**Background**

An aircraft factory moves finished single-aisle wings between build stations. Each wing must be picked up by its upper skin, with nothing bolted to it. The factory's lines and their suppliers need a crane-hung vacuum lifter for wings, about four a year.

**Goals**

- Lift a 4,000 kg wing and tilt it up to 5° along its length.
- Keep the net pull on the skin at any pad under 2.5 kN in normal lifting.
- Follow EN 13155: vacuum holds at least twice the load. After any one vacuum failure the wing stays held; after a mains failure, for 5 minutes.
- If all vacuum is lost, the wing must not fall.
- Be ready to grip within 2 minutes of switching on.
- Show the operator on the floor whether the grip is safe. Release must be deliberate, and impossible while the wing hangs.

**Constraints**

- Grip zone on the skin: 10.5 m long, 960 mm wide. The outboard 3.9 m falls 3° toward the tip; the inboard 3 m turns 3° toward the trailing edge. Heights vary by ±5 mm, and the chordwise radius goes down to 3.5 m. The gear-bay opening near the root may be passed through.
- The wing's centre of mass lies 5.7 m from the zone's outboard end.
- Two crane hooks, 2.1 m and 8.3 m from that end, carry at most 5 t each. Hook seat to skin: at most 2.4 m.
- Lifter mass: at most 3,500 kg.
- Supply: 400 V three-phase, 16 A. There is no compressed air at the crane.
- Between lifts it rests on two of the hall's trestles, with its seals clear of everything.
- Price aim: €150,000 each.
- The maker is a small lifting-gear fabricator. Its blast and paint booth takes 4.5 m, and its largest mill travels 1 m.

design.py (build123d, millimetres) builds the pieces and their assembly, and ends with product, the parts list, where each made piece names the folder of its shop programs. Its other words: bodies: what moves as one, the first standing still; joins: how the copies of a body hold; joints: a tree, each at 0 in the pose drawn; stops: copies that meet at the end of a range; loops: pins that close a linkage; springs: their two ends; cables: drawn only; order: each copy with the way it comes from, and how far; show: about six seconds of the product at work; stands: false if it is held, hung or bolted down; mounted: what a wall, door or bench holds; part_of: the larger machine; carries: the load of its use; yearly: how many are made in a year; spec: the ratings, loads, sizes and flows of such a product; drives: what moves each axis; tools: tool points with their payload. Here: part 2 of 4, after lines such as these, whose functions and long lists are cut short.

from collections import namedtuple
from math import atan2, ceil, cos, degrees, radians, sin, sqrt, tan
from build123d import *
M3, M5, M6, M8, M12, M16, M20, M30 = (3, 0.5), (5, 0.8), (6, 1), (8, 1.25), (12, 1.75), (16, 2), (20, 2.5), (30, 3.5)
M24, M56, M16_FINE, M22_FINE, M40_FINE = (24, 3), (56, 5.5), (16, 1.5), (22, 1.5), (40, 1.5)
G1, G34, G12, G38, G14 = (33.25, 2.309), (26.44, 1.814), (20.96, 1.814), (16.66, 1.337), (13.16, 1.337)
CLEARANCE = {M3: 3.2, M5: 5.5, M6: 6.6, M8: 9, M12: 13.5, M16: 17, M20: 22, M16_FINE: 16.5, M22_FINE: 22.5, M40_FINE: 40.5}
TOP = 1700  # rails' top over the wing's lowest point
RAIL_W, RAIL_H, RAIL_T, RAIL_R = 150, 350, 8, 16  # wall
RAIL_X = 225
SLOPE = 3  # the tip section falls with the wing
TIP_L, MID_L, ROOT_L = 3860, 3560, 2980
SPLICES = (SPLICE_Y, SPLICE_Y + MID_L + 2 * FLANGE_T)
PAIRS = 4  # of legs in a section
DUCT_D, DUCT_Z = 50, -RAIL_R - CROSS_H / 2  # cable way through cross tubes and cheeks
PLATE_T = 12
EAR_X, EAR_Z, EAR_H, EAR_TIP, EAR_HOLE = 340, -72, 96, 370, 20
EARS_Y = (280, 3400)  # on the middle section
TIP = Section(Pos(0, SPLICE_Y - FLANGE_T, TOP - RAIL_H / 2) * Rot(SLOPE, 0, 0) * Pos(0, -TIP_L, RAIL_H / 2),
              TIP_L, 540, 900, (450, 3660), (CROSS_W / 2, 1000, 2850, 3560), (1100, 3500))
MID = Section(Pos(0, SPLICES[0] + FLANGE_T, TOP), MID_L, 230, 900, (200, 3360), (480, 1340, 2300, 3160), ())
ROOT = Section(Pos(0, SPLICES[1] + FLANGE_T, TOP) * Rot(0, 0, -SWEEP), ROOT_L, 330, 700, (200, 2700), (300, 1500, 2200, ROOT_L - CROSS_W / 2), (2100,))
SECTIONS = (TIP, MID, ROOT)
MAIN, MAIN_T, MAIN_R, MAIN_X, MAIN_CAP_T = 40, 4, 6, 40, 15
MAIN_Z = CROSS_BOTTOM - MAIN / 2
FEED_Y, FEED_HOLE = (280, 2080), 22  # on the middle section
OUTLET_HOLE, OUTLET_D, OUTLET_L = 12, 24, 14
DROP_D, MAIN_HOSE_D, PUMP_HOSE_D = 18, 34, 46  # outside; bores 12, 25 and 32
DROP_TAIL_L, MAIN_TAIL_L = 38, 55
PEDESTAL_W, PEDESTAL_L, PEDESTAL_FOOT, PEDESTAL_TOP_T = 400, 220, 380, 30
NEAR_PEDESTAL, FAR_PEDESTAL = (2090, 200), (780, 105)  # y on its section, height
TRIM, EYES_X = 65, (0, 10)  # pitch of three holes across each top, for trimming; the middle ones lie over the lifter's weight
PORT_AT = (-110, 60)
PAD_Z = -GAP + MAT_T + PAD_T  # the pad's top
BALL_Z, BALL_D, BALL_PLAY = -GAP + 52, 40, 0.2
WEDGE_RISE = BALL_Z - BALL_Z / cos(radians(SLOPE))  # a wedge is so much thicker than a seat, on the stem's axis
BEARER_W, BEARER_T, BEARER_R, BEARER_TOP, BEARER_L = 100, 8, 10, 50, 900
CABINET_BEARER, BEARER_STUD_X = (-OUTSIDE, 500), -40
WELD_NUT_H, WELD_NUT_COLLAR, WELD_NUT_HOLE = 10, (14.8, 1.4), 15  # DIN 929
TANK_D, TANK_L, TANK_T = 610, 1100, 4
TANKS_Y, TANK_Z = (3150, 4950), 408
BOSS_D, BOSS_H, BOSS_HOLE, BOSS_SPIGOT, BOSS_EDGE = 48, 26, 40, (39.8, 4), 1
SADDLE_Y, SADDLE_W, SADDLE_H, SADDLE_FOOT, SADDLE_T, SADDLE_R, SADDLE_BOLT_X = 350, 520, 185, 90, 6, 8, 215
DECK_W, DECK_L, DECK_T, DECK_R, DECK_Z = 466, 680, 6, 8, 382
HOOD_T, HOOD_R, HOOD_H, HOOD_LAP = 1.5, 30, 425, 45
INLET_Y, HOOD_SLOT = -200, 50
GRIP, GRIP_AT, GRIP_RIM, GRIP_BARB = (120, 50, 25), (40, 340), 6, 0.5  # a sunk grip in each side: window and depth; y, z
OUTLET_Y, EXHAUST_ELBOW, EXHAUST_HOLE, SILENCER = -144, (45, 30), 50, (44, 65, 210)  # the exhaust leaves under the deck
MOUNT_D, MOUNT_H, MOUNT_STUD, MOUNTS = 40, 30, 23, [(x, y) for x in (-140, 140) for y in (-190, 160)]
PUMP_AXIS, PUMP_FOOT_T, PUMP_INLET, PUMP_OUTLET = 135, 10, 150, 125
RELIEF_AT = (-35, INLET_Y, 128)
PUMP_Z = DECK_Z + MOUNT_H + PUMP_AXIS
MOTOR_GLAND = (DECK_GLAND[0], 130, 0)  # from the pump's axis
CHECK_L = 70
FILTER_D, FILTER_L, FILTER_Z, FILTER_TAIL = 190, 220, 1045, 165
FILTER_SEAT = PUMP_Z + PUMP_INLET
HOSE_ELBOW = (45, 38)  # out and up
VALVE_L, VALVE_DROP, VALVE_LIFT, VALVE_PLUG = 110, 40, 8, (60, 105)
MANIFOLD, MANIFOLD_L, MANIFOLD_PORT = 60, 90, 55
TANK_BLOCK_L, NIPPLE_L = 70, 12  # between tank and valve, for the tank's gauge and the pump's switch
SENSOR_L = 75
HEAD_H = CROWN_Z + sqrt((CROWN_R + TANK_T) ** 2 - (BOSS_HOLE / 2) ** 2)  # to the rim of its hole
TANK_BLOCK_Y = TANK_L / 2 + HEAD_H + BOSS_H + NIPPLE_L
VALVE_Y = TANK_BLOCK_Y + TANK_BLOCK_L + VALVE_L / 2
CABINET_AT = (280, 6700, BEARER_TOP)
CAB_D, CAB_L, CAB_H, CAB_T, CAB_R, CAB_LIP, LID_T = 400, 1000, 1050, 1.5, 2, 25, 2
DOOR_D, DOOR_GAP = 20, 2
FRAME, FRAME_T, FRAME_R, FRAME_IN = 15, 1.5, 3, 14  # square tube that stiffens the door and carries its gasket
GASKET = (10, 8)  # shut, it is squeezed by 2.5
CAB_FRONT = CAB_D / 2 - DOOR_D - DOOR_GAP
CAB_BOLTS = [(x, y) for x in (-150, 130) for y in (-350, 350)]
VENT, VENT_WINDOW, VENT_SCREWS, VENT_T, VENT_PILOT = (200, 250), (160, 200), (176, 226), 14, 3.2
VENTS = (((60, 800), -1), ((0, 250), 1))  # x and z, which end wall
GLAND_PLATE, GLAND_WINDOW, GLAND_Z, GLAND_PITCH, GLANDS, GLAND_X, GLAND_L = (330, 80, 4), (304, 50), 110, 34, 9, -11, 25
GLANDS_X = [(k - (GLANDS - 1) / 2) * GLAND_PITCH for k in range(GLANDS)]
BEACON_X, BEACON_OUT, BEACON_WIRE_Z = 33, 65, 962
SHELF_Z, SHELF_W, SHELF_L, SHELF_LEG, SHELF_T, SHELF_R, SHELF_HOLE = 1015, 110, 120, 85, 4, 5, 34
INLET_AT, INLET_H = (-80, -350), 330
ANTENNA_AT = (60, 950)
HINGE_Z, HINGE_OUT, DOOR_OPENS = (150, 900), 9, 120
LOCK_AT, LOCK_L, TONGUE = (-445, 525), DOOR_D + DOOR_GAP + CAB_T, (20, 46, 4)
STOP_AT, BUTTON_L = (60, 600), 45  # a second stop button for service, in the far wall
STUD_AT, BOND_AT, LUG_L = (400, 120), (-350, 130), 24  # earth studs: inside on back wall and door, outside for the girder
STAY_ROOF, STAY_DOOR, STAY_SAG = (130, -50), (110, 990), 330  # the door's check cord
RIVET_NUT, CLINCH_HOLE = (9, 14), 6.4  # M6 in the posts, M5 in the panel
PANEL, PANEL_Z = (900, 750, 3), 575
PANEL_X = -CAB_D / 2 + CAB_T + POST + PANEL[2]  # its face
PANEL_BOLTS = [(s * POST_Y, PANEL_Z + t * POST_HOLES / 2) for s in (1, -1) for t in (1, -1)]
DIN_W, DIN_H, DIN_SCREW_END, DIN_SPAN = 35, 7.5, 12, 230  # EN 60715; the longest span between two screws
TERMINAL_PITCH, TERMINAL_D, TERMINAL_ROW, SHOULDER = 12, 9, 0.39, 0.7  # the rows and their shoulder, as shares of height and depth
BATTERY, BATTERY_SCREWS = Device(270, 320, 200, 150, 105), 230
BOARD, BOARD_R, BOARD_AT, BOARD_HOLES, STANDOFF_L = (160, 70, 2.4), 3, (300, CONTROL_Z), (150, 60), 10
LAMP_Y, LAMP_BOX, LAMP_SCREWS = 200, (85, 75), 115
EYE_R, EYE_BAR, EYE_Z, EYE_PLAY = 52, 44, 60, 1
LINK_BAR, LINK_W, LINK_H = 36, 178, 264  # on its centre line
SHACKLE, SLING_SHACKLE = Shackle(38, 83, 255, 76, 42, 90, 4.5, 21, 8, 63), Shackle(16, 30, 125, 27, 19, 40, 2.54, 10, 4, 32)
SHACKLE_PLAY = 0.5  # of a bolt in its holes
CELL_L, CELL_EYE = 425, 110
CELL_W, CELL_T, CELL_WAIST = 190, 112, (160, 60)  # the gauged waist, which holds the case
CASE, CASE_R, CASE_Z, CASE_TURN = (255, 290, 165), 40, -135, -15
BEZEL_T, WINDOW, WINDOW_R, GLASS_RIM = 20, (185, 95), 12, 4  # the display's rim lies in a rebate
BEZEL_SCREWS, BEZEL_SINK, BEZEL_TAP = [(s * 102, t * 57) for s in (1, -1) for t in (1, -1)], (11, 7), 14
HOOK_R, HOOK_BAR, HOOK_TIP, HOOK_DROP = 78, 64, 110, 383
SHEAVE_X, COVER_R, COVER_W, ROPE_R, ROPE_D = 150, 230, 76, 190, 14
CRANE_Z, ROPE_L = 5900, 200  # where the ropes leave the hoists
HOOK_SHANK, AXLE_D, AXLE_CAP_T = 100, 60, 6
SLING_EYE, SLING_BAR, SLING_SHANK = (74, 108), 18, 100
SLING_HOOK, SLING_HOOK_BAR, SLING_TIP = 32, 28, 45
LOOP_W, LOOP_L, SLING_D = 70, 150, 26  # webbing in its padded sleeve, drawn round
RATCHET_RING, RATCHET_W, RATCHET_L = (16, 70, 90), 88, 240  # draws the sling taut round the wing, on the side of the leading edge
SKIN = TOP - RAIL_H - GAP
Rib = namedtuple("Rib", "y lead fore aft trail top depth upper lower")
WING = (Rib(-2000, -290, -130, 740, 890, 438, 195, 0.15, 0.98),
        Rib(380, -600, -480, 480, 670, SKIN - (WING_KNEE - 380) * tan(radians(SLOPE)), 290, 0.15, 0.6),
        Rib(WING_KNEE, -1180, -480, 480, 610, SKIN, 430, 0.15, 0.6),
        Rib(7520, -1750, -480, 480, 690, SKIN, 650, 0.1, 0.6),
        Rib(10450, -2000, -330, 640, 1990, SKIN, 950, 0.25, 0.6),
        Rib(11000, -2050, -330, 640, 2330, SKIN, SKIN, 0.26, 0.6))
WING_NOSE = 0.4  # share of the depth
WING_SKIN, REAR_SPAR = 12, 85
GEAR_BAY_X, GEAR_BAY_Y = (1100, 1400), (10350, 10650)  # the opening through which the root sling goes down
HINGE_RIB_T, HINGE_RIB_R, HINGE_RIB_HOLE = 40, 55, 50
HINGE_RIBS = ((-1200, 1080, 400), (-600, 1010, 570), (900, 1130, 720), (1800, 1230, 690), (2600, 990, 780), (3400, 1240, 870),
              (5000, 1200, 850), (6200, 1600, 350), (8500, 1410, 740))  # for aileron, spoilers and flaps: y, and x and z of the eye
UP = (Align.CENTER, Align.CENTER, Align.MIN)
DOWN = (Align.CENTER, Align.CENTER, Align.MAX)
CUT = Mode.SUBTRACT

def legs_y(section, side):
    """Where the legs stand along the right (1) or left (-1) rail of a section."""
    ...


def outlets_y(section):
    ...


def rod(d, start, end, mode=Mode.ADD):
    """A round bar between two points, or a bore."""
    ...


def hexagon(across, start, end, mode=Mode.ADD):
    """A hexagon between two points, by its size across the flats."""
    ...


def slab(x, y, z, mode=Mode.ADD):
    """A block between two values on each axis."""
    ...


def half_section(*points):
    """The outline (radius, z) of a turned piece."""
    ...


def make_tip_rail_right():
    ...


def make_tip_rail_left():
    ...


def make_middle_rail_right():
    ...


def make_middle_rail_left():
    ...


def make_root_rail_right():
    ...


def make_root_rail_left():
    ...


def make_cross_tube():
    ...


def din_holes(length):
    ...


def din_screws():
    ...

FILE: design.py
def battery_screws():
    return [(BATTERY.y + s * BATTERY_SCREWS / 2, BATTERY.z) for s in (1, -1)]


def board_screws():
    return [(BOARD_AT[0] + s * BOARD_HOLES[0] / 2, BOARD_AT[1] + t * BOARD_HOLES[1] / 2) for s in (1, -1) for t in (1, -1)]


def make_mounting_panel():
    """Lies flat with the cabinet's y and z, its face at z = 0."""
    with BuildPart() as panel:
        with BuildSketch():
            with Locations((0, PANEL_Z)):
                RectangleRounded(*PANEL[:2], 10)
            with Locations(*PANEL_BOLTS):
                Circle(CLEARANCE[M6] / 2, mode=CUT)
        extrude(amount=-PANEL[2])
        with Locations(*din_screws(), *battery_screws()):
            Hole(CLINCH_HOLE / 2)
        with Locations(*board_screws()):
            Hole(M3[0] / 2)
    return panel.part


def make_alarm_board():
    with BuildPart() as board:
        with BuildSketch():
            RectangleRounded(*BOARD[:2], BOARD_R)
            with GridLocations(*BOARD_HOLES, 2, 2):
                Circle(CLEARANCE[M3] / 2, mode=CUT)
        extrude(amount=BOARD[2])
    return board.part


# ======== Bought: fasteners ========

def cap_screw(thread, length):
    d = thread[0]
    head, key = {M6: (10, 5), M8: (13, 6), M12: (18, 10)}[thread]
    with BuildPart() as screw:
        Cylinder(head / 2, d, align=UP)
        Cylinder(d / 2, length, align=DOWN)
        hexagon(key, (0, 0, d), (0, 0, 0.45 * d), CUT)
    return screw.part


def hex_bolt(thread, length):
    across, high = {M8: (13, 5.3), M12: (18, 7.5), M16: (24, 10), M20: (30, 12.5)}[thread]
    with BuildPart() as bolt:
        hexagon(across, (0, 0, 0), (0, 0, high))
        Cylinder(thread[0] / 2, length, align=DOWN)
    return bolt.part


def round_head(d, length, head, high, point=0):
    """Pan head, button head and tapping screws."""
    with BuildPart() as screw:
        tip = [(0.4, -length), (d / 2, point - length)] if point else [(d / 2, -length)]
        revolve(half_section((0, -length), *tip, (d / 2, 0), (head / 2, 0), (head / 2, 0.4 * high), (0.28 * head, high), (0, high)))
        hexagon(0.6 * d, (0, 0, high), (0, 0, 0.35 * high), CUT)
    return screw.part


def hex_nut(thread, across, high):
    with BuildPart() as nut:
        hexagon(across, (0, 0, 0), (0, 0, high))
        Hole(thread[0] / 2)
    return nut.part


def lock_nut(thread, across, high, overall):
    with BuildPart() as nut:
        hexagon(across, (0, 0, 0), (0, 0, high))
        with Locations((0, 0, high)):
            Cone(0.47 * across, 0.4 * across, overall - high, align=UP)
        Hole(thread[0] / 2)
    return nut.part


def make_weld_nut():
    with BuildPart() as nut:
        hexagon(19, (0, 0, 0), (0, 0, WELD_NUT_H))
        Cylinder(WELD_NUT_COLLAR[0] / 2, WELD_NUT_COLLAR[1], align=DOWN)
        Hole(M12[0] / 2)
    return nut.part


def make_clinch_nut():
    with BuildPart() as nut:
        Cylinder(8.7 / 2, 2, align=UP)
        Cylinder(CLINCH_HOLE / 2, 0.9, align=DOWN)
        Hole(M5[0] / 2)
    return nut.part


def washer(bore, outside, t):
    with BuildPart() as ring:
        Cylinder(outside / 2, t, align=UP)
        Hole(bore / 2)
    return ring.part


def spring_pin(d, length):
    """ISO 8752. It springs out against its drilled hole, and a punch drives it in and out; its slit is left out"""
    with BuildPart() as pin:
        Cylinder(d / 2, length, align=UP)
        chamfer(pin.edges().filter_by(GeomType.CIRCLE), d / 10)
        Hole(0.3 * d)
    return pin.part


def make_board_standoff():
    with BuildPart() as standoff:
        hexagon(5.5, (0, 0, 0), (0, 0, STANDOFF_L))
        Cylinder(M3[0] / 2, 6, align=DOWN)
        rod(M3[0], (0, 0, STANDOFF_L), (0, 0, STANDOFF_L - 7), CUT)
    return standoff.part


def clinch_stud():
    with BuildPart() as stud:
        Cylinder(M6[0] / 2, 16, align=UP)
        chamfer(stud.edges().sort_by(Axis.Z)[-1], 0.6)
    return stud.part


def ring_eye():
    with BuildPart() as lug:
        Cylinder(12 / 2, 1, align=UP)
        slab((0, 16), (-3, 3), (0, 1))
        rod(6, (14, 0, 3), (LUG_L, 0, 3))
        Hole(6.4 / 2)
    return lug.part


# ======== Bought: vacuum parts. A fitting seats on z = 0, its thread below ========

def fitting(thread, across, body, length, bore, reach=14):
    with BuildPart() as part:
        Cylinder(thread[0] / 2, reach, align=DOWN)
        hexagon(across, (0, 0, 0), (0, 0, min(length, across / 2.5)))
        if body:
            Cylinder(body / 2, length, align=UP)
            chamfer(part.edges().sort_by(Axis.Z)[-1], 1.5)
        if bore:
            Hole(bore / 2)
    return part.part


def hose_clip(d, at, way):
    """A worm-drive clip's band and screw, round a hose."""
    with Locations(Plane(at, z_dir=way)):
        Cylinder(d / 2 + 1, 9)
        with Locations((d / 2 + 3, 0, 0)):
            Cylinder(4, 20, rotation=(90, 0, 0))


def hose_tail(thread, across, hose_d, length, bore, reach=14):
    """It is screwed home first; then the hose is pushed over its barb and clipped. The hose's end and the clip are drawn on it"""
    with BuildPart() as tail:
        add(fitting(thread, across, hose_d + 2, length, 0, reach))
        hose_clip(hose_d + 2, (0, 0, length - 12), (0, 0, 1))
        Hole(bore / 2)
    return tail.part


def make_drop_tail():
    return hose_tail(G38, 24, DROP_D, DROP_TAIL_L, 10, reach=12)


def make_pad_tail():
    return hose_tail(G12, 27, DROP_D, DROP_TAIL_L, 10)


def make_main_tail():
    return hose_tail(G34, 41, MAIN_HOSE_D, MAIN_TAIL_L, 20)


def make_feed_tail():
    return hose_tail(G1, 41, MAIN_HOSE_D, MAIN_TAIL_L, 22)


def make_pump_tail():
    return hose_tail(G1, 50, PUMP_HOSE_D, MAIN_TAIL_L, 25)


def make_tank_nipple():
    with BuildPart() as nipple:
        add(fitting(G1, 41, 0, NIPPLE_L, 0))
        rod(G1[0], (0, 0, NIPPLE_L), (0, 0, NIPPLE_L + 14))
        Hole(24 / 2)
    return nipple.part


def make_main_plug():
    return fitting(G34, 32, 0, 10, 0)


def make_tank_plug():
    return fitting(G1, 41, 0, 12, 0)


def make_transducer():
    return fitting(G34, 32, 27, SENSOR_L, 0)


def make_vacuum_switch():
    return fitting(G14, 36, 34, SENSOR_L, 0, reach=12)


def make_relief_valve():
    return fitting(G38, 30, 28, 60, 8, reach=10)


def make_silencer():
    """On a long pipe."""
    d, body, length = SILENCER
    with BuildPart() as silencer:
        add(fitting(G34, 32, 27, length, 0))
        rod(d, (0, 0, length - body), (0, 0, length))
        rod(18, (0, 0, -14), (0, 0, length - 10), CUT)
        for z in (length - 20, length - 35, length - 50):
            rod(9, (-d, 0, z), (d, 0, z), CUT)
    return silencer.part


def make_check_valve():
    with BuildPart() as valve:
        add(fitting(G1, 46, 44, CHECK_L, 24))
        rod(G1[0], (0, 0, CHECK_L), (0, 0, CHECK_L - 18), CUT)
    return valve.part


def elbow(thread, across, out, aside):
    """Male below, and female toward +x."""
    with BuildPart() as bend:
        add(fitting(thread, across, across - 3, out, 0))
        with Locations((0, 0, out)):
            Sphere(across / 2 + 2)
        rod(across, (0, 0, out), (aside, 0, out))
        rod(0.72 * thread[0], (0, 0, -14), (0, 0, out + 0.4 * thread[0]), CUT)
        rod(0.66 * thread[0], (0, 0, out), (aside, 0, out), CUT)
        rod(thread[0], (aside - 16, 0, out), (aside, 0, out), CUT)
    return bend.part


def make_hose_elbow():
    return elbow(G1, 41, *HOSE_ELBOW)


def make_exhaust_elbow():
    return elbow(G34, 36, *EXHAUST_ELBOW)


def make_gauge():
    with BuildPart() as gauge:
        add(fitting(G14, 17, 14, 25, 0, reach=12))
        rod(100, (0, 0, 25), (0, 0, 60))
        rod(90, (0, 0, 60), (0, 0, 55), CUT)
        rod(10, (0, 0, 55), (0, 0, 58))
        slab((0, 38), (-1.5, 1.5), (55, 57))
        with Locations((0, 0, 55)), PolarLocations(38, 11, -45, 270, endpoint=True):
            Box(8, 1.5, 1, mode=CUT)
    return gauge.part


def make_inlet_filter():
    """A canister on a stem; the hose enters from the left."""
    z, half = FILTER_Z - FILTER_SEAT, FILTER_L / 2
    with BuildPart() as canister:
        rod(FILTER_D - 10, (0, -half, z), (0, half, z))
        fillet(canister.edges().filter_by(GeomType.CIRCLE), 25)
        rod(FILTER_D, (0, 40 - half, z), (0, 55 - half, z))
        Cylinder(42 / 2, z, align=UP)
        Cylinder(G1[0] / 2, 14, align=DOWN)
        rod(36, (0, 0, z), (-FILTER_TAIL, 0, z))
        rod(PUMP_HOSE_D + 2, (50 - FILTER_TAIL, 0, z), (-FILTER_TAIL, 0, z))
        hose_clip(PUMP_HOSE_D + 2, (12 - FILTER_TAIL, 0, z), (-1, 0, 0))
        rod(FILTER_D - 14, (0, 20 - half, z), (0, half - 20, z), CUT)
        rod(25, (0, 0, -14), (0, 0, z), CUT)
        rod(25, (0, 0, z), (-FILTER_TAIL, 0, z), CUT)
    return canister.part


def make_valve_body():
    """The tank's port toward -y, the pads' toward +y, the vent below."""
    half = VALVE_L / 2
    with BuildPart() as body:
        slab((-35, 35), (10 - half, half - 10), (-75, 30))
        slab((-32, 32), (-32, 32), (30, 140))
        rod(20, (32, 0, VALVE_PLUG[1]), (VALVE_PLUG[0], 0, VALVE_PLUG[1]))
        rod(40, (0, 0, -75), (0, 0, -105))
        for way, z in ((-1, 0), (1, -VALVE_DROP)):
            hexagon(41, (0, way * (half - 10), z), (0, way * half, z))
            rod(G1[0], (0, way * half, z), (0, way * (half + 14), z))
            rod(22, (0, 0, z), (0, way * (half + 14), z), CUT)
        rod(25, (0, 0, 14), (0, 0, -105), CUT)
        rod(46, (0, 0, -55), (0, 0, VALVE_LIFT - 33), CUT)
        rod(8.1, (0, 0, 0), (0, 0, 60), CUT)
        rod(24.1, (0, 0, 59), (0, 0, 116 + VALVE_LIFT), CUT)
    return body.part


def make_valve_poppet():
    """Unpowered, it shuts the vent and joins the pads to the tank."""
    with BuildPart() as poppet:
        revolve(half_section((0, -55), (16, -55), (16, -33), (4, -33), (4, 60), (12, 60), (12, 115), (0, 115)))
    return poppet.part


def make_pump_casing():
    """Finned stator with its bore 10 below the shaft, end shields, ports and feet."""
    with BuildPart() as casing:
        rod(190, (0, -290, 0), (0, -110, 0))
        for k in range(8):
            rod(220, (0, -280 + 22 * k, 0), (0, -274 + 22 * k, 0))
        rod(150, (0, -305, 0), (0, -70, 0))
        slab((RELIEF_AT[0], -RELIEF_AT[0]), (INLET_Y - 35, INLET_Y + 35), (80, PUMP_INLET))
        rod(56, (80, OUTLET_Y, 0), (PUMP_OUTLET, OUTLET_Y, 0))
        pump_foot(MOUNTS[0][1])
        rod(120, (0, -270, -10), (0, -130, -10), CUT)
        rod(25.1, (0, -296, 0), (0, -70, 0), CUT)
        rod(G1[0], (0, INLET_Y, PUMP_INLET), (0, INLET_Y, PUMP_INLET - 15), CUT)
        rod(24, (0, INLET_Y, PUMP_INLET), (0, INLET_Y, 70), CUT)
        rod(20, (4, INLET_Y, 84), (-55, INLET_Y, 10), CUT)
        rod(G38[0], RELIEF_AT, (0, INLET_Y, RELIEF_AT[2]), CUT)
        rod(G34[0], (PUMP_OUTLET, OUTLET_Y, 0), (40, OUTLET_Y, 0), CUT)
    return casing.part


def pump_foot(y):
    x = MOUNTS[-1][0]
    slab((-x - 22, x + 22), (y - 22, y + 22), (-PUMP_AXIS, PUMP_FOOT_T - PUMP_AXIS))
    slab((-45, 45), (y - 16, y + 16), (-PUMP_AXIS, -70))
    for s in (1, -1):
        rod(CLEARANCE[M8], (s * x, y, -PUMP_AXIS), (s * x, y, PUMP_FOOT_T - PUMP_AXIS), CUT)


def make_pump_motor():
    """Frame 90 with its terminal box and fan cowl."""
    x, y, z = MOTOR_GLAND
    with BuildPart() as motor:
        rod(166, (0, -70, 0), (0, 185, 0))
        with BuildSketch(Plane.XZ.offset(50)), PolarLocations(86, 16, 11.25):
            Rectangle(18, 4)
        extrude(amount=-190)
        rod(186, (0, 180, 0), (0, 265, 0))
        slab((75, x + 25), (20, y - 22), (z - 45, z + 45))
        rod(22, (x, y - 22, z), MOTOR_GLAND)
        pump_foot(MOUNTS[1][1])
        rod(150, (0, -50, 0), (0, 160, 0), CUT)
        rod(25.1, (0, -70, 0), (0, 190, 0), CUT)
        rod(182, (0, 185, 0), (0, 263, 0), CUT)
        with BuildSketch(Plane.XZ.offset(-263)), GridLocations(0, 14, 1, 8):
            Rectangle(120, 8)
        extrude(amount=-2, mode=CUT)
    return motor.part


def make_motor_stator():
    """Laminations and end windings."""
    with BuildPart() as stator:
        rod(150, (0, -5, 0), (0, 115, 0))
        rod(134, (0, -35, 0), (0, 145, 0))
        rod(91, (0, -35, 0), (0, 145, 0), CUT)
    return stator.part


def make_pump_rotor():
    """One shaft carries the slotted drum, the cage and the fan."""
    with BuildPart() as rotor:
        rod(99, (0, -269.8, 0), (0, -130.2, 0))
        with BuildSketch(Plane.XZ.offset(130)), PolarLocations(38, 6):
            Rectangle(40, 5, rotation=25)
        extrude(amount=140, mode=CUT)
        rod(25, (0, -295, 0), (0, 240, 0))
        rod(90, (0, -5, 0), (0, 115, 0))
        rod(160, (0, 200, 0), (0, 204, 0))
        with BuildSketch(Plane.XZ.offset(-204)), PolarLocations(45, 7):
            Rectangle(68, 3)
        extrude(amount=-36)
    return rotor.part


def make_rubber_mount():
    with BuildPart() as mount:
        Cylinder(MOUNT_D / 2, MOUNT_H, align=UP)
        Cylinder(M8[0] / 2, MOUNT_STUD, align=DOWN)
        rod(M8[0], (0, 0, MOUNT_H), (0, 0, MOUNT_H - 13), CUT)
    return mount.part


def make_hood_grip():
    """A closed pocket that snaps into the sheet, about its outer face."""
    w, h, depth = GRIP
    with BuildPart() as grip:
        with BuildSketch():
            RectangleRounded(w + 2 * GRIP_RIM, h + 2 * GRIP_RIM, 2 * GRIP_RIM)
        extrude(amount=2)
        with BuildSketch():
            RectangleRounded(w, h, GRIP_RIM)
        extrude(amount=-depth)
        slab((-w / 4, w / 4), (-h / 2 - GRIP_BARB, h / 2 + GRIP_BARB), (-HOOD_T, -HOOD_T - 2))
        with BuildSketch(Plane.XY.offset(2)):
            RectangleRounded(w - 4, h - 4, GRIP_RIM - 2)
        extrude(amount=-depth, mode=CUT)
    return grip.part


# ======== Bought: electrics ========

def make_gland():
    with BuildPart() as gland:
        Cylinder(M16_FINE[0] / 2, 8, align=DOWN)
        hexagon(19, (0, 0, 0), (0, 0, 3.5))
        revolve(half_section((0, 0), (7.6, 0), (7.6, 5.5), (10.6, 5.5), (10.6, 19), (7.6, GLAND_L), (0, GLAND_L)))
        Hole(10.2 / 2)
    return gland.part


def panel_part(profile, bore=0, thread=M22_FINE, reach=12):
    """Something round that stands on a panel, by its outline from the panel up, with a threaded neck through it."""
    with BuildPart() as part:
        revolve(half_section((0, -reach), (thread[0] / 2, -reach), (thread[0] / 2, 0), *profile, (0, profile[-1][1])))
        if bore:
            Hole(bore / 2)
    return part.part


def make_stop_button():
    return panel_part([(15, 0), (15, 14), (10, 14), (10, 22), (20, 22), (20, 30), (12, 36)], reach=BUTTON_L)


def make_antenna():
    return panel_part([(25, 0), (25, 10), (16, 20)])


def make_beacon_base():
    return panel_part([(42, 0), (50, 20), (50, 50)])


def make_supply_inlet():
    return panel_part([(45, 0), (45, 10), (32, 16), (32, 110)], thread=M40_FINE, reach=14)


def make_supply_connector():
    with BuildPart() as connector:
        revolve(half_section((0, 110), (42, 110), (42, 150), (34, 160), (34, 250), (20, 280), (13, INLET_H), (0, INLET_H)))
    return connector.part


def lens(d, foot, top):
    with BuildPart() as dome:
        with Locations((0, 0, foot)):
            Cylinder(d / 2, top - foot, align=UP)
        fillet(dome.edges().sort_by(Axis.Z)[-1], 0.36 * d)
    return dome.part


def make_beacon_lens():
    return lens(100, 50, 175)


def make_red_lens():
    return lens(100, LAMP_BOX[1], LAMP_BOX[1] + 45)


def make_lamp_box():
    w, h = LAMP_BOX
    with BuildPart() as box:
        Box(w, w, h, align=UP)
        fillet(box.edges().filter_by(Axis.Z), 8)
        Box(w - 20, LAMP_SCREWS + 20, 4, align=UP)
        rod(16, (0, 0, h / 2), (-w / 2 - 18, 0, h / 2))
        with GridLocations(0, LAMP_SCREWS, 1, 2):
            Hole(CLEARANCE[M6] / 2)
    return box.part


def make_isolator_handle():
    with BuildPart() as handle:
        add(panel_part([(32, 0), (32, 12), (22, 16)]))
        slab((-38, 38), (-7, 7), (14, 44))
    return handle.part


def make_shaft_coupling():
    """Screws onto the handle's neck, and takes the isolator's shaft as the door shuts: its funnel catches it 14 off centre."""
    with BuildPart() as block:
        Box(42, 42, 42, align=UP)
        rod(M22_FINE[0], (0, 0, 0), (0, 0, 13), CUT)
        with Locations((0, 0, 42)):
            CounterSinkHole(12 / 2, 36 / 2)
    return block.part


def make_lock_housing():
    return panel_part([(16, 0), (16, 3), (13, 6)], bore=14.1, reach=20)


def make_lock_knob():
    with BuildPart() as knob:
        rod(14, (0, 0, -LOCK_L), (0, 0, 6))
        rod(22, (0, 0, 6), (0, 0, 12))
        slab((-20, 20), (-4, 4), (12, 30))
        slab((-4, 4), (-4, 4), (-LOCK_L, -LOCK_L - TONGUE[2]))
        rod(M6[0], (0, 0, -LOCK_L - TONGUE[2]), (0, 0, -LOCK_L + 11), CUT)
    return knob.part


def make_lock_tongue():
    """Its ramps draw the door onto its gasket."""
    w, length, t = TONGUE
    with BuildPart() as tongue:
        with BuildSketch(Plane.YZ.offset(w / 2)):
            Polygon((-w / 2, 0), (w / 2, 0), (w / 2, 0.5), (2, t), (-2, t), (-w / 2, 0.5), align=None)
        extrude(amount=length - w / 2)
        Box(w, w, t, align=UP)
        Box(8.2, 8.2, t, align=UP, mode=CUT)  # on the lock's 8 mm square
    return tongue.part


def make_hinge_pin_half():
    with BuildPart() as half:
        Cylinder(7, 40, align=DOWN)
        Cylinder(4, 30, align=UP)
        slab((-30, 0), (-HINGE_OUT, 4 - HINGE_OUT), (-40, 0))
        with Locations(Rot(0, 0, DOOR_OPENS)):  # the stop
            slab((0, 15), (-HINGE_OUT, 0), (-30, -1))
    return half.part


def make_hinge_socket_half():
    with BuildPart() as half:
        Cylinder(7, 40, align=UP)
        slab((0, 16), (-HINGE_OUT, 4 - HINGE_OUT), (0, 40))
        rod(8.1, (0, 0, 0), (0, 0, 32), CUT)
    return half.part


def make_door_gasket():
    with BuildPart() as gasket:
        with BuildSketch():
            for side, mode in ((1, Mode.ADD), (-1, CUT)):
                Rectangle(*(size - 2 * FRAME_IN + side * GASKET[0] for size in (CAB_L, CAB_H)), mode=mode)
        extrude(amount=GASKET[1])
    return gasket.part


def make_filter_vent():
    with BuildPart() as vent:
        with BuildSketch():
            RectangleRounded(*VENT, 8)
        extrude(amount=VENT_T)
        with Locations((0, 0, VENT_T / 2)), GridLocations(0, 18, 1, 11):
            Box(VENT_WINDOW[0] - 10, 6, 3 * VENT_T, rotation=(30, 0, 0), mode=CUT)
        with GridLocations(*VENT_SCREWS, 2, 2):
            Hole(4.5 / 2)
    return vent.part


def din_rail(length):
    with BuildPart() as top_hat:
        slab((0, length), (-DIN_W / 2, DIN_W / 2), (DIN_H - 1, DIN_H))
        slab((0, length), (-13.5, 13.5), (0, DIN_H))
        slab((0, length), (-12.5, 12.5), (1, DIN_H), CUT)
        with Locations(*[(at, 0) for at in din_holes(length)]):
            Hole(CLEARANCE[M5] / 2)
    return top_hat.part


def ways(device):
    return device.width // TERMINAL_PITCH


def switchgear(device, shaft=0):
    """Clips on its rail, with a row of terminals on the shoulders above and below."""
    w, h, depth = device.width / 2, device.height / 2, device.depth
    with BuildPart() as case:
        slab((-w, w), (-h, h), (2, SHOULDER * depth))
        slab((-w, w), (-h / 2, h / 2), (2, depth))
        slab((-w, w), (-DIN_W / 2, DIN_W / 2), (DIN_H - 1, DIN_H), CUT)
        slab((-w, w), (0.6 - DIN_W / 2, DIN_W / 2 - 0.6), (0, DIN_H), CUT)
        with Locations((0, 0, SHOULDER * depth)), GridLocations(TERMINAL_PITCH, 2 * TERMINAL_ROW * device.height, ways(device), 2):
            Hole(TERMINAL_D / 2, 6)
        if shaft:
            rod(8, (0, 0, depth), (0, 0, shaft))
    return case.part


def make_battery():
    w, h = BATTERY.width / 2, BATTERY.height / 2
    with BuildPart() as battery:
        slab((-w, w), (-h, h), (0, BATTERY.depth))
        slab((-BATTERY_SCREWS / 2 - 12, BATTERY_SCREWS / 2 + 12), (-h, h), (0, 2))
        with GridLocations(BATTERY_SCREWS, 0, 2, 1):
            Hole(CLEARANCE[M5] / 2)
    return battery.part


# ======== Bought: rigging ========

def oval_ring(bar, width, height):
    """In the x-z plane, from the middle of its lower bar up."""
    with BuildPart() as ring:
        for z, way in ((width / 2, 1), (height - width / 2, -1)):
            with BuildSketch(Plane.XY.offset(z)), Locations((width / 2, 0)):
                Circle(bar / 2)
            revolve(axis=Axis((0, 0, z), (0, way, 0)), revolution_arc=180)
        for s in (1, -1):
            rod(bar, (s * width / 2, 0, width / 2), (s * width / 2, 0, height - width / 2))
    return ring.part


def make_swivel_eye():
    with BuildPart() as eye:
        revolve(half_section((0, -PEDESTAL_TOP_T - 5), (M30[0] / 2, -PEDESTAL_TOP_T - 5), (M30[0] / 2, 0), (46, 0), (46, 14), (34, 26), (0, 26)))
        with Locations((0, 0, EYE_Z)):
            ring = Torus(EYE_R, EYE_BAR / 2, rotation=(0, 90, 0), mode=Mode.PRIVATE)
        add(split(ring, Plane.XY.offset(8), mode=Mode.PRIVATE))
    return eye.part


def make_oval_link():
    return oval_ring(LINK_BAR, LINK_W, LINK_H)


def shackle_bow(size):
    """About its pin, which lies along x; the bow stands above it."""
    leg, centre = (size.jaw + size.bar) / 2, size.length - size.bow
    waist = 2 * size.bow
    turn = degrees(atan2(sqrt((size.bow + waist) ** 2 - (leg + waist) ** 2), leg + waist))
    neck = centre - (size.bow + waist) * sin(radians(turn))
    with BuildPart() as bow:
        with BuildLine(Plane.XZ) as path:
            Line((leg, 0), (leg, neck))
            CenterArc((leg + waist, neck), waist, 180, -turn)
            CenterArc((0, centre), size.bow, -turn, 180 + 2 * turn)
            CenterArc((-leg - waist, neck), waist, turn, -turn)
            Line((-leg, neck), (-leg, 0))
        with BuildSketch(), Locations((leg, 0)):
            Circle(size.bar / 2 - 0.5)
        sweep(path=path.line)
        for s in (1, -1):
            rod(size.ear, (s * size.jaw / 2, 0, 0), (s * (size.jaw / 2 + size.bar), 0, 0))
        rod(size.pin + SHACKLE_PLAY, (-size.bow * 2, 0, 0), (size.bow * 2, 0, 0), CUT)
    return bow.part


def along_bolt(size):
    """The x of the nut's two faces, of the split pin behind it, and of the bolt's end."""
    seat = -size.jaw / 2 - size.bar
    back = seat - size.nut
    return seat, back, back - size.split, back - 2.5 * size.split


def shackle_pin(size):
    seat, _, hole, end = along_bolt(size)
    with BuildPart() as pin:
        rod(size.pin, (end, 0, 0), (-seat, 0, 0))
        hexagon(1.4 * size.pin, (-seat, 0, 0), (size.pin / 2 - seat, 0, 0))
        rod(size.split, (hole, -size.pin, 0), (hole, size.pin, 0), CUT)
    return pin.part


def shackle_nut(size):
    seat, back, *_ = along_bolt(size)
    with BuildPart() as nut:
        hexagon(1.4 * size.pin, (seat, 0, 0), (back, 0, 0))
        rod(size.pin, (seat, 0, 0), (back, 0, 0), CUT)
    return nut.part


def split_pin(size):
    x, d, rim = along_bolt(size)[2], size.split, size.pin / 2
    with BuildPart() as pin:
        rod(d, (x, rim - size.split_length, 0), (x, rim + d / 3, 0))
        with Locations((x, rim + d, 0)):
            Torus(0.65 * d, d / 4, rotation=(0, 90, 0))
    return pin.part


def make_load_cell():
    """About its upper hole; the lower one lies across it."""
    half = SHACKLE.jaw / 2 - 0.5
    with BuildPart() as cell:
        slab((-CELL_W / 2, CELL_W / 2), (-CELL_T / 2, CELL_T / 2), (52 - CELL_L, -52))
        chamfer(cell.edges().filter_by(Axis.Y), 30)
        with Locations((CELL_W / 2, 0, CASE_Z), (-CELL_W / 2, 0, CASE_Z)):
            Box(CELL_W - CELL_WAIST[0], CELL_T, CELL_WAIST[1], mode=CUT)
        rod(CELL_EYE, (-half, 0, 0), (half, 0, 0))
        slab((-half, half), (-CELL_EYE / 2, CELL_EYE / 2), (-60, 0))
        rod(CELL_EYE, (0, -half, -CELL_L), (0, half, -CELL_L))
        slab((-CELL_EYE / 2, CELL_EYE / 2), (-half, half), (-CELL_L, 60 - CELL_L))
        rod(SHACKLE.pin + SHACKLE_PLAY, (-half, 0, 0), (half, 0, 0), CUT)
        rod(SHACKLE.pin + SHACKLE_PLAY, (0, -half, -CELL_L), (0, half, -CELL_L), CUT)
    return cell.part


def make_indicator_case():
    with BuildPart() as case:
        with Locations((0, 0, CASE_Z)):
            Box(*CASE, rotation=(0, 0, CASE_TURN))
        fillet(case.edges().filter_by(lambda e: abs(e.length - CASE[1]) < 1), CASE_R)
        slab((-CELL_W / 2, CELL_W / 2), (-CELL_T / 2, CELL_T / 2), (-CELL_L, 0), CUT)
        with Locations(*[(s * (CELL_W + CELL_WAIST[0]) / 4, 0, CASE_Z) for s in SIDES]):
            Box((CELL_W - CELL_WAIST[0]) / 2, CELL_T, CELL_WAIST[1])
        for at in BEZEL_SCREWS:
            rod(M6[0], spot(DISPLAY, *at), spot(DISPLAY, *at, -BEZEL_TAP), CUT)
    return case.part


def display_rim(mode=Mode.ADD):
    with BuildSketch(mode=Mode.PRIVATE) as rim:
        RectangleRounded(*(size + 2 * GLASS_RIM for size in WINDOW), WINDOW_R + GLASS_RIM)
    extrude(rim.sketch, amount=GLASS_RIM, mode=mode)


def make_indicator_bezel():
    with BuildPart() as bezel:
        with BuildSketch():
            RectangleRounded(CASE[0], CASE[2], CASE_R)
            RectangleRounded(*WINDOW, WINDOW_R, mode=CUT)
        extrude(amount=BEZEL_T)
        display_rim(CUT)
        with Locations(*[(*at, BEZEL_T) for at in BEZEL_SCREWS]):
            CounterBoreHole(CLEARANCE[M6] / 2, BEZEL_SINK[0] / 2, BEZEL_SINK[1])
    return bezel.part


def make_indicator_display():
    with BuildPart() as display:
        with BuildSketch():
            RectangleRounded(*WINDOW, WINDOW_R)
        extrude(amount=BEZEL_T / 2)
        display_rim()
    return display.part


def hook(r, bar, shank, tip):
    """In the y-z plane about the middle of its throat, the point toward -y."""
    back = r * cos(radians(45)) / (1 - cos(radians(45)))
    neck = (r + back) * sin(radians(45))
    with BuildLine(Plane.YZ) as path:
        Line((0, neck + shank), (0, neck))
        CenterArc((back, neck), back, 180, 45)
        CenterArc((0, 0), r, 45, -225)
    with BuildSketch(Plane.XY.offset(neck + shank)) as section:
        Circle(bar / 2)
    sweep(section.sketch, path=path.line)
    with Locations((0, -r, 0)):
        Cone(bar / 2, bar / 5, tip, align=UP)
    y, z = latch_pivot(r, bar)
    rod(bar / 4, (-bar / 8, y, z), (bar / 8, y, z))
    slab((-bar / 8, bar / 8), (y, 0), (z - bar / 8, z + bar / 8))


def latch_pivot(r, bar):
    return -0.7 * bar, r / tan(radians(22.5)) - bar / 12


def latch(r, bar, tip):
    """Shuts a hook's throat: its fork straddles the lug on the neck, and its spring holds it against the inside of the point."""
    (y, z), t = latch_pivot(r, bar), bar / 10
    with BuildPart() as flap:
        rod(bar / 4, (-bar / 4, y, z), (bar / 4, y, z))
        with BuildSketch(Plane.YZ):
            end = (0.26 * bar - r + t / 2, 0.85 * tip)
            Polygon((y - t / 2, z), (end[0] - t / 2, end[1]), (end[0] + t / 2, end[1]), (y + t / 2, z), align=None)
        extrude(amount=bar / 4, both=True)
        slab((-bar / 8, bar / 8), (-bar, 0), (z - bar / 6, z + bar / 6), CUT)
    return flap.part


HOOK_SHOULDER = HOOK_R / tan(radians(22.5)) + 12  # from the middle of its throat
AXLE_END = SHEAVE_X + COVER_W / 2


def make_crane_hook():
    """DIN 15401."""
    with BuildPart() as forging:
        hook(HOOK_R, HOOK_BAR, 12, HOOK_TIP)
        rod(M56[0], (0, 0, HOOK_SHOULDER), (0, 0, HOOK_SHOULDER + HOOK_SHANK))
    return forging.part


def make_hook_latch():
    return latch(HOOK_R, HOOK_BAR, HOOK_TIP)

def make_hook_crosshead():
    """About the sheaves' axle."""
    inner, foot = SHEAVE_X - COVER_W / 2, HOOK_SHOULDER - HOOK_DROP
    with BuildPart() as head:
        with BuildSketch(Plane.YZ):
            Circle(70)
            Rectangle(140, -foot, align=(Align.CENTER, Align.MAX))
        extrude(amount=inner, both=True)
        slab((20 - inner, inner - 20), (-70, 70), (foot + 70, 70), CUT)
        rod(110, (0, 0, foot), (0, 0, foot + 125))
        rod(M56[0], (0, 0, foot), (0, 0, foot + 125), CUT)
        rod(AXLE_D, (-AXLE_END, 0, 0), (AXLE_END, 0, 0))
        for s in (1, -1):
            rod(M24[0], (s * AXLE_END, 0, 0), (s * (AXLE_END - 50), 0, 0), CUT)
    return head.part


def make_axle_cap():
    return round_head(M24[0], 40, 90, AXLE_CAP_T)


def make_sheave_cover():
    """Along z as it lies; the rope leaves by the slots on both sides."""
    half = COVER_W / 2
    with BuildPart() as cover:
        Cylinder(COVER_R, COVER_W)
        fillet(cover.edges().filter_by(GeomType.CIRCLE), 18)
        Cylinder(COVER_R - 12, COVER_W - 16, mode=CUT)
        for s in (1, -1):
            slab((s * 60, s * COVER_R), (-75, COVER_R), (19 - half, half - 19), CUT)
        Hole(AXLE_D / 2)
    return cover.part


def make_sheave():
    root = ROPE_R - ROPE_D / 2 - 1
    with BuildPart() as sheave:
        hub = COVER_W / 2 - 8
        revolve(half_section((AXLE_D / 2, -hub), (60, -hub), (60, -6), (root - 10, -6), (root + 24, -24), (root + 24, -18), (root, -6), (root, 6),
                             (root + 24, 18), (root + 24, 24), (root - 10, 6), (60, 6), (60, hub), (AXLE_D / 2, hub)))
    return sheave.part


def make_hoist_rope():
    with BuildPart() as rope:
        Cylinder(ROPE_D / 2, ROPE_L, align=UP)
    return rope.part


SLING_THROAT = SLING_EYE[1] + SLING_SHANK + SLING_HOOK / tan(radians(22.5))  # from the eye's upper bar


def make_sling_hook():
    """About its throat, with a long oval eye."""
    with BuildPart() as forging:
        hook(SLING_HOOK, SLING_HOOK_BAR, SLING_SHANK - 4, SLING_TIP)
        with Locations(Pos(0, 0, SLING_THROAT - SLING_EYE[1]) * Rot(0, 0, 90)):
            add(oval_ring(SLING_BAR, *SLING_EYE))
    return forging.part


def make_sling_latch():
    return latch(SLING_HOOK, SLING_HOOK_BAR, SLING_TIP)


def make_sling_loop():
    return oval_ring(SLING_D, LOOP_W, LOOP_L)


def make_sling_ratchet():
    """About the upper bar of its ring: frame, spool with its two ratchet wheels, and the handle, folded shut toward -y."""
    (bar, _, ring), w, spool = RATCHET_RING, RATCHET_W / 2, 45 - RATCHET_L
    with BuildPart() as ratchet:
        with Locations((0, 0, -ring)):
            add(oval_ring(*RATCHET_RING))
        slab((-w, w), (-30, 10), (-RATCHET_L, bar / 4 - ring))
        slab((4 - w, w - 4), (-30, 6), (-RATCHET_L, -ring - bar), CUT)
        rod(44, (-w, -14, spool), (w, -14, spool))
        for s in (1, -1):
            rod(64, (s * w, -22, spool), (s * (w + 4), -22, spool))
            slab((s * (w + 4), s * (w + 7)), (-46, -16), (spool - 20, -ring))
        rod(18, (-w - 7, -42, -ring), (w + 7, -42, -ring))
    return ratchet.part


def wing_at(y):
    """The wing's section at y, between two ribs."""
    a, b = next((a, b) for a, b in zip(WING, WING[1:]) if y <= b.y)
    return Rib(*[u + (v - u) * (y - a.y) / (b.y - a.y) for u, v in zip(a, b)])


def skin_curves(rib, inset=0):
    """The control points of a section's curves, from the crown over the rear spar, the belly and the nose, back to the crown."""
    lead, top, depth, chord = rib.lead + 2 * inset, rib.top - inset, rib.depth - 2 * inset, rib.trail - rib.lead
    nose, belly = (lead, top - WING_NOSE * depth), (rib.lead + 0.4 * chord, top - depth)
    upper, lower = (rib.trail, rib.top - rib.upper * rib.depth - inset), (rib.trail, rib.top - rib.lower * rib.depth + inset)
    return [((rib.aft, top), ((rib.aft + rib.trail) / 2, top), upper), (upper, lower), (lower, (rib.lead + 0.7 * chord, belly[1]), belly),
            (belly, (lead + 0.35 * (1 - rib.lower) * chord, belly[1]), (lead, top - 1.1 * rib.lower * depth), nose),
            (nose, (lead, top - 0.1 * depth), (lead + 0.3 * (rib.fore - lead), top), (rib.fore, top)), ((rib.fore, top), (rib.aft, top))]


def aerofoil(rib, inset=0):
    with BuildSketch(Plane.XZ.offset(-rib.y)) as section:
        with BuildLine():
            for points in skin_curves(rib, inset):
                (Bezier if len(points) > 2 else Line)(*points)
        make_face()
    return section.sketch


def make_wing():
    """The load, hollow and open at its root, with its hinge ribs as plain plates"""
    with BuildPart() as hollow:
        loft([aerofoil(rib, WING_SKIN) for rib in (wing_at(WING[0].y + REAR_SPAR), *WING[1:])], ruled=True)
        with BuildSketch():
            Polygon((WING[-1].lead, WING[0].y), *[(rib.trail - REAR_SPAR, rib.y) for rib in WING], (WING[-1].lead, WING[-1].y), align=None)
        extrude(amount=SKIN, mode=Mode.INTERSECT)
    with BuildPart() as wing:
        loft([aerofoil(rib) for rib in WING], ruled=True)
        add(hollow.part, mode=CUT)
        slab(GEAR_BAY_X, GEAR_BAY_Y, (0, SKIN), CUT)
        for y, x, z in HINGE_RIBS:
            rib, neck = wing_at(y), 0.7 * HINGE_RIB_R
            with BuildSketch(Plane.XZ.offset(-y)):
                spar_x = rib.trail - REAR_SPAR / 2
                Polygon((spar_x, rib.top - 0.2 * rib.depth), (spar_x, rib.top - 0.8 * rib.depth), (x, z - neck), (x, z + neck), align=None)
                with Locations((x, z)):
                    Circle(HINGE_RIB_R)
                    Circle(HINGE_RIB_HOLE / 2, mode=CUT)
            extrude(amount=HINGE_RIB_T)
    return wing.part


# ======== Places ========

HERE, FLIP, HALF_TURN = Location(), Rot(180, 0, 0), Rot(0, 0, 180)
STAND = Rot(90, 0, 0)  # a plate's z toward -y
TO_Y, TO_X, TO_LEFT = Rot(-90, 0, 0), Plane.YZ.location, Rot(0, -90, 0)  # a piece's z toward +y, +x, -x
X, Y, Z = Vector(1, 0, 0), Vector(0, 1, 0), Vector(0, 0, 1)
SIDES = (1, -1)


def spot(frame, x=0, y=0, z=0):
    return (frame * Pos(x, y, z)).position


def way(frame, direction):
    return spot(frame, *direction) - frame.position


def placed(piece, frames, *places):
    """A copy at each of the places in each of the frames."""
    return [frame * place * piece for frame in frames for place in places or [HERE]]


def both_sides(section, ys):
    """Frames on the girder's middle line, whose x points to the right and to the left rail."""
    return [section.frame * Pos(0, y, 0) * turn for y in ys for turn in (HERE, HALF_TURN)]


def leg_frames(section, side, y):
    """Where a leg stands, plumb, and where its pad lies, along the rail."""
    rise, slope = (WEDGE_RISE, SLOPE) if section is TIP else (0, 0)
    plumb = section.frame * Pos(side * RAIL_X, y, -RAIL_H) * Rot(-slope, 0, 0) * Pos(0, 0, -rise)
    turn = HERE if side > 0 else HALF_TURN
    return plumb * turn, plumb * Pos(0, 0, BALL_Z) * Rot(slope, 0, 0) * Pos(0, 0, -BALL_Z) * turn


LEGS, PADS = zip(*[leg_frames(section, side, legs_y(section, side)[k]) for section in SECTIONS for k in range(PAIRS) for side in SIDES])
TIP_LEGS = 2 * PAIRS
PAD_TAIL = Pos(*PORT_AT, PAD_Z)
MAINS = [(section, section.frame * Pos(side * MAIN_X, 0, MAIN_Z)) for section in SECTIONS for side in (-1, 1)]
MAIN_ENDS = [frame * end for section, frame in MAINS for end in (Pos(0, section.main[0], 0) * STAND, Pos(0, section.main[1], 0) * TO_Y)]
PORTS = [end * Pos(0, 0, MAIN_CAP_T) for end in MAIN_ENDS]
JUMPERS = ((1, 4), (3, 6), (5, 8), (7, 10))  # pairs of ports across the splices
SENSED, PLUGGED = (0, 11), (2, 9)
FEED_SEATS = [MAINS[2 + k][1] * Pos(0, y, MAIN / 2) for k, y in enumerate(FEED_Y)]
FEEDS = [seat * Pos(0, 0, MAIN_CAP_T) for seat in FEED_SEATS]
# The circuits change sides from pair to pair, so that either holds the wing level.
TAPPINGS = [(2 * i + ((side > 0) != k % 2), outlets_y(section)[k]) for i, section in enumerate(SECTIONS) for k in range(PAIRS) for side in SIDES]
OUTLET_SEATS = [MAINS[main_][1] * Pos(0, y, -MAIN / 2) * FLIP for main_, y in TAPPINGS]
OUTLETS = [seat * Pos(0, 0, OUTLET_L) for seat in OUTLET_SEATS]
CROSS_TUBES = [section.frame * Pos(0, y, DUCT_Z) for section in SECTIONS for y in section.cross_tubes]
JOINTS = [Pos(0, y, TOP) for y in SPLICES]
PEDESTALS = [TIP.frame * Pos(0, NEAR_PEDESTAL[0], 0), ROOT.frame * Pos(0, FAR_PEDESTAL[0], 0)]
PEDESTAL_TOPS = [frame * Pos(0, 0, size[1]) for frame, size in zip(PEDESTALS, (NEAR_PEDESTAL, FAR_PEDESTAL))]
EYES = [PEDESTAL_TOPS[0] * Pos(EYES_X[0], 0, 0), Pos(spot(PEDESTAL_TOPS[1], EYES_X[1]))]
LINKS = [Pos(spot(eye, z=EYE_Z) + Z * (EYE_R - EYE_BAR / 2 - LINK_BAR / 2 - EYE_PLAY)) for eye in EYES]
BOW_BAR = SHACKLE.bar / 2 - 0.5
LOWER_PINS = [link * Pos(0, 0, LINK_H - LINK_BAR / 2 - BOW_BAR + SHACKLE.length) for link in LINKS]
CELLS = [pin * Pos(0, 0, CELL_L) for pin in LOWER_PINS]
SHACKLES = [*(pin * Rot(0, 0, 90) * FLIP for pin in LOWER_PINS), *CELLS]
HOOKS = [cell * Pos(0, 0, SHACKLE.length - BOW_BAR - HOOK_BAR / 2 + HOOK_R) for cell in CELLS]
BLOCKS = [frame * Pos(0, 0, HOOK_DROP) for frame in HOOKS]
HOISTS = [Pos(frame.position.X, frame.position.Y, CRANE_Z) for frame in BLOCKS]
FALLS = [(s * SHEAVE_X, t * ROPE_R) for s in SIDES for t in SIDES]
DISPLAY = Pos(0, 0, CASE_Z) * Rot(0, 0, CASE_TURN) * Pos(0, -CASE[1] / 2, 0) * STAND

TANKS = [Pos(0, y, TOP + TANK_Z) for y in TANKS_Y]
BOSSES = [Pos(0, -TANK_L / 2 - HEAD_H, 0) * STAND, Pos(0, TANK_L / 2 + HEAD_H, 0) * TO_Y, Pos(0, 0, -TANK_D / 2) * FLIP, Pos(-TANK_D / 2, INLET_Y, 0) * TO_LEFT]
DECKS = [tank * Pos(0, 0, DECK_Z) for tank in TANKS]
PUMPS = [tank * Pos(0, 0, PUMP_Z) for tank in TANKS]
EXHAUSTS = [pump * Pos(PUMP_OUTLET, OUTLET_Y, 0) * Rot(0, 90, 0) for pump in PUMPS]
ELBOWS = [tank * BOSSES[3] * Pos(0, 0, BOSS_H) for tank in TANKS]
CHECKS = [frame * Pos(HOSE_ELBOW[1], 0, HOSE_ELBOW[0]) * TO_X for frame in ELBOWS]  # at the tank, so that a torn hose or an open filter does not vent it
TANK_BLOCKS = [tank * Pos(0, TANK_BLOCK_Y, 0) for tank in TANKS]
VALVES = [tank * Pos(0, VALVE_Y, 0) for tank in TANKS]
MANIFOLDS = [valve * Pos(0, VALVE_L / 2, -VALVE_DROP) for valve in VALVES]
FEED_TAIL, SWITCH = Pos(0, MANIFOLD_PORT, -MANIFOLD / 2) * FLIP, Pos(0, MANIFOLD_PORT, MANIFOLD / 2)
PUMP_SWITCH = Pos(0, TANK_BLOCK_L / 2, MANIFOLD / 2)

CABINET = Pos(0, 0, TOP) * Pos(CABINET_AT)
PANEL_FACE = CABINET * Pos(PANEL_X, 0, 0) * TO_X  # with the cabinet's y and z
DOOR_FACE = CABINET * Pos(CAB_D / 2, 0, 0) * TO_X
DOOR_BACK = Pos(0, 0, -CAB_T) * FLIP
HINGES = [CABINET * Pos(CAB_FRONT + DOOR_GAP / 2, CAB_L / 2 + HINGE_OUT, z) for z in HINGE_Z]
LOCK = DOOR_FACE * Pos(LOCK_AT)
GLAND_FACE = CABINET * Pos(GLAND_X, -CAB_L / 2, GLAND_Z) * STAND
GLAND_SEATS = [GLAND_FACE * Pos(x, 0, GLAND_PLATE[2]) for x in GLANDS_X]
VENT_FACES = [CABINET * Pos(x, end * CAB_L / 2, z) * STAND * Rot(0, 90 + 90 * end, 0) for (x, z), end in VENTS]
SHELF = CABINET * Pos(BEACON_X, -CAB_L / 2, SHELF_Z)
BEACON = SHELF * Pos(0, -BEACON_OUT, 0)
BEACON_GLAND = CABINET * Pos(BEACON_X, -CAB_L / 2, BEACON_WIRE_Z) * STAND
INLET = CABINET * Pos(*INLET_AT, CAB_H)
ANTENNA = CABINET * Pos(ANTENNA_AT[0], CAB_L / 2, ANTENNA_AT[1]) * TO_Y
STOP_BUTTON = CABINET * Pos(STOP_AT[0], CAB_L / 2, STOP_AT[1]) * TO_Y
STUDS = [CABINET * Pos(CAB_T - CAB_D / 2, *STUD_AT) * TO_X * Rot(0, 0, 180), DOOR_FACE * Pos(STUD_AT) * DOOR_BACK * Rot(0, 0, 180),
         CABINET * Pos(-CAB_D / 2, *BOND_AT) * TO_LEFT * HALF_TURN, Pos(BEARER_STUD_X, CABINET_AT[1] + BOND_AT[0], TOP + BEARER_TOP)]
STUD_WALLS = (CAB_T, CAB_T, CAB_T, BEARER_T)
STAYS, STAY_WALLS = [CABINET * Pos(*STAY_ROOF, CAB_H - LID_T) * FLIP * Rot(0, 0, -90), DOOR_FACE * Pos(STAY_DOOR) * DOOR_BACK * Rot(0, 0, 90)], (LID_T, CAB_T)
DOOR_MIDDLE = DOOR_FACE * Pos(0, CAB_H / 2, 0) * DOOR_BACK
SADDLE_FEET = [tank * Pos(s * SADDLE_BOLT_X, t * SADDLE_Y, BEARER_TOP - TANK_Z) for tank in TANKS for t in (-1, 1) for s in SIDES]
CABINET_FEET = [CABINET * Pos(at) for at in sorted(CAB_BOLTS, key=lambda at: at[1])]
LAMP = TIP.frame * Pos(RAIL_X, LAMP_Y, 0)


def up_to_bay(a, b, c):
    """The control points of a skin curve that runs aft, cut off at the gear bay."""
    t = (GEAR_BAY_X[0] - a.X) / (c.X - a.X)
    near, far = a + (b - a) * t, b + (c - b) * t
    return [a, near, near + (far - near) * t]


def round_wing(y):
    """Points and directions of a sling that lies on the wing's skin at y, all round."""
    a, b = next((a, b) for a, b in zip(WING, WING[1:]) if y <= b.y)
    share, stations = (y - a.y) / (b.y - a.y), []
    curves = [[Vector(p[0], a.y, p[1]) * (1 - share) + Vector(q[0], b.y, q[1]) * share for p, q in zip(near, far)]
              for near, far in zip(skin_curves(a)[:-1], skin_curves(b))]
    if y > GEAR_BAY_Y[0]:
        upper, lower = up_to_bay(*curves[0]), up_to_bay(*curves[2][::-1])[::-1]
        curves[:3] = upper, [upper[-1], lower[0]], lower
    for poles in curves:
        curve = Edge.make_bezier(*poles)
        for t in (0, 0.25, 0.5, 0.75, 1) if len(poles) > 2 else (0, 1):
            at = curve @ t + (curve % t).cross(Y) * (SLING_D / 2 + 5)
            if not stations or (at - stations[-1][0]).length > 1:
                stations.append((at, curve % t))
    return stations


def sling_way(station):
    """The part of it that a taut sling touches, between its tangents from the two ears."""
    right, left = (spot(station, side * EAR_X, 0, EAR_Z) for side in SIDES)
    skin = round_wing(right.Y)
    first, last = (pick(skin, key=lambda point: atan2(point[0].X - hole.X, hole.Z - point[0].Z)) for pick, hole in ((max, right), (min, left)))
    return skin[skin.index(first):skin.index(last) + 1]


def sling_ear(station, side):
    """In an ear's hole: x along the shackle's pin, -z the way that the sling pulls."""
    pull = sling_way(station)[0 if side > 0 else -1][0] - spot(station, side * EAR_X, 0, EAR_Z)
    return station * Pos(side * EAR_X, 0, EAR_Z) * Rot(0, -degrees(atan2(pull.X, -pull.Z)), 0) * Rot(0, 0, 90 * side)


SLINGS = [TIP.frame * Pos(0, -PLATE_T / 2, 0), *(MID.frame * Pos(0, y, 0) for y in EARS_Y), ROOT.frame * Pos(0, ROOT_L + PLATE_T / 2, 0)]
EARS = [sling_ear(station, side) for station in SLINGS for side in SIDES]
EAR_FACES = [Pos(side * EAR_X, s * PLATE_T / 2, EAR_Z) * Rot(-90 * s, 0, 0) for side in SIDES for s in SIDES]
SLING_HOOK_Z = (SLING_SHACKLE.bar - 1 + SLING_BAR) / 2 - SLING_SHACKLE.length - SLING_THROAT
HOOK_BED = SLING_HOOK_Z - SLING_HOOK + SLING_HOOK_BAR / 2
LOOP_Z, RATCHET_Z = HOOK_BED + SLING_D / 2 - LOOP_L, HOOK_BED + RATCHET_RING[0] / 2


def on_rail(device):
    return [PANEL_FACE * Pos(device.y, device.z, 0)]


if __name__ == "__main__":
    assembly = Compound(children=[
        TIP.frame * Pos(RAIL_X, 0, -RAIL_H / 2) * make_tip_rail_right(),  # Tip rail right-1
        TIP.frame * Pos(-RAIL_X, 0, -RAIL_H / 2) * make_tip_rail_left(),  # Tip rail left-1
        MID.frame * Pos(RAIL_X, 0, -RAIL_H / 2) * make_middle_rail_right(),  # Middle rail right-1
        MID.frame * Pos(-RAIL_X, 0, -RAIL_H / 2) * make_middle_rail_left(),  # Middle rail left-1
        ROOT.frame * Pos(RAIL_X, 0, -RAIL_H / 2) * make_root_rail_right(),  # Root rail right-1
        ROOT.frame * Pos(-RAIL_X, 0, -RAIL_H / 2) * make_root_rail_left(),  # Root rail left-1
        *placed(make_cross_tube(), CROSS_TUBES),  # Cross tube
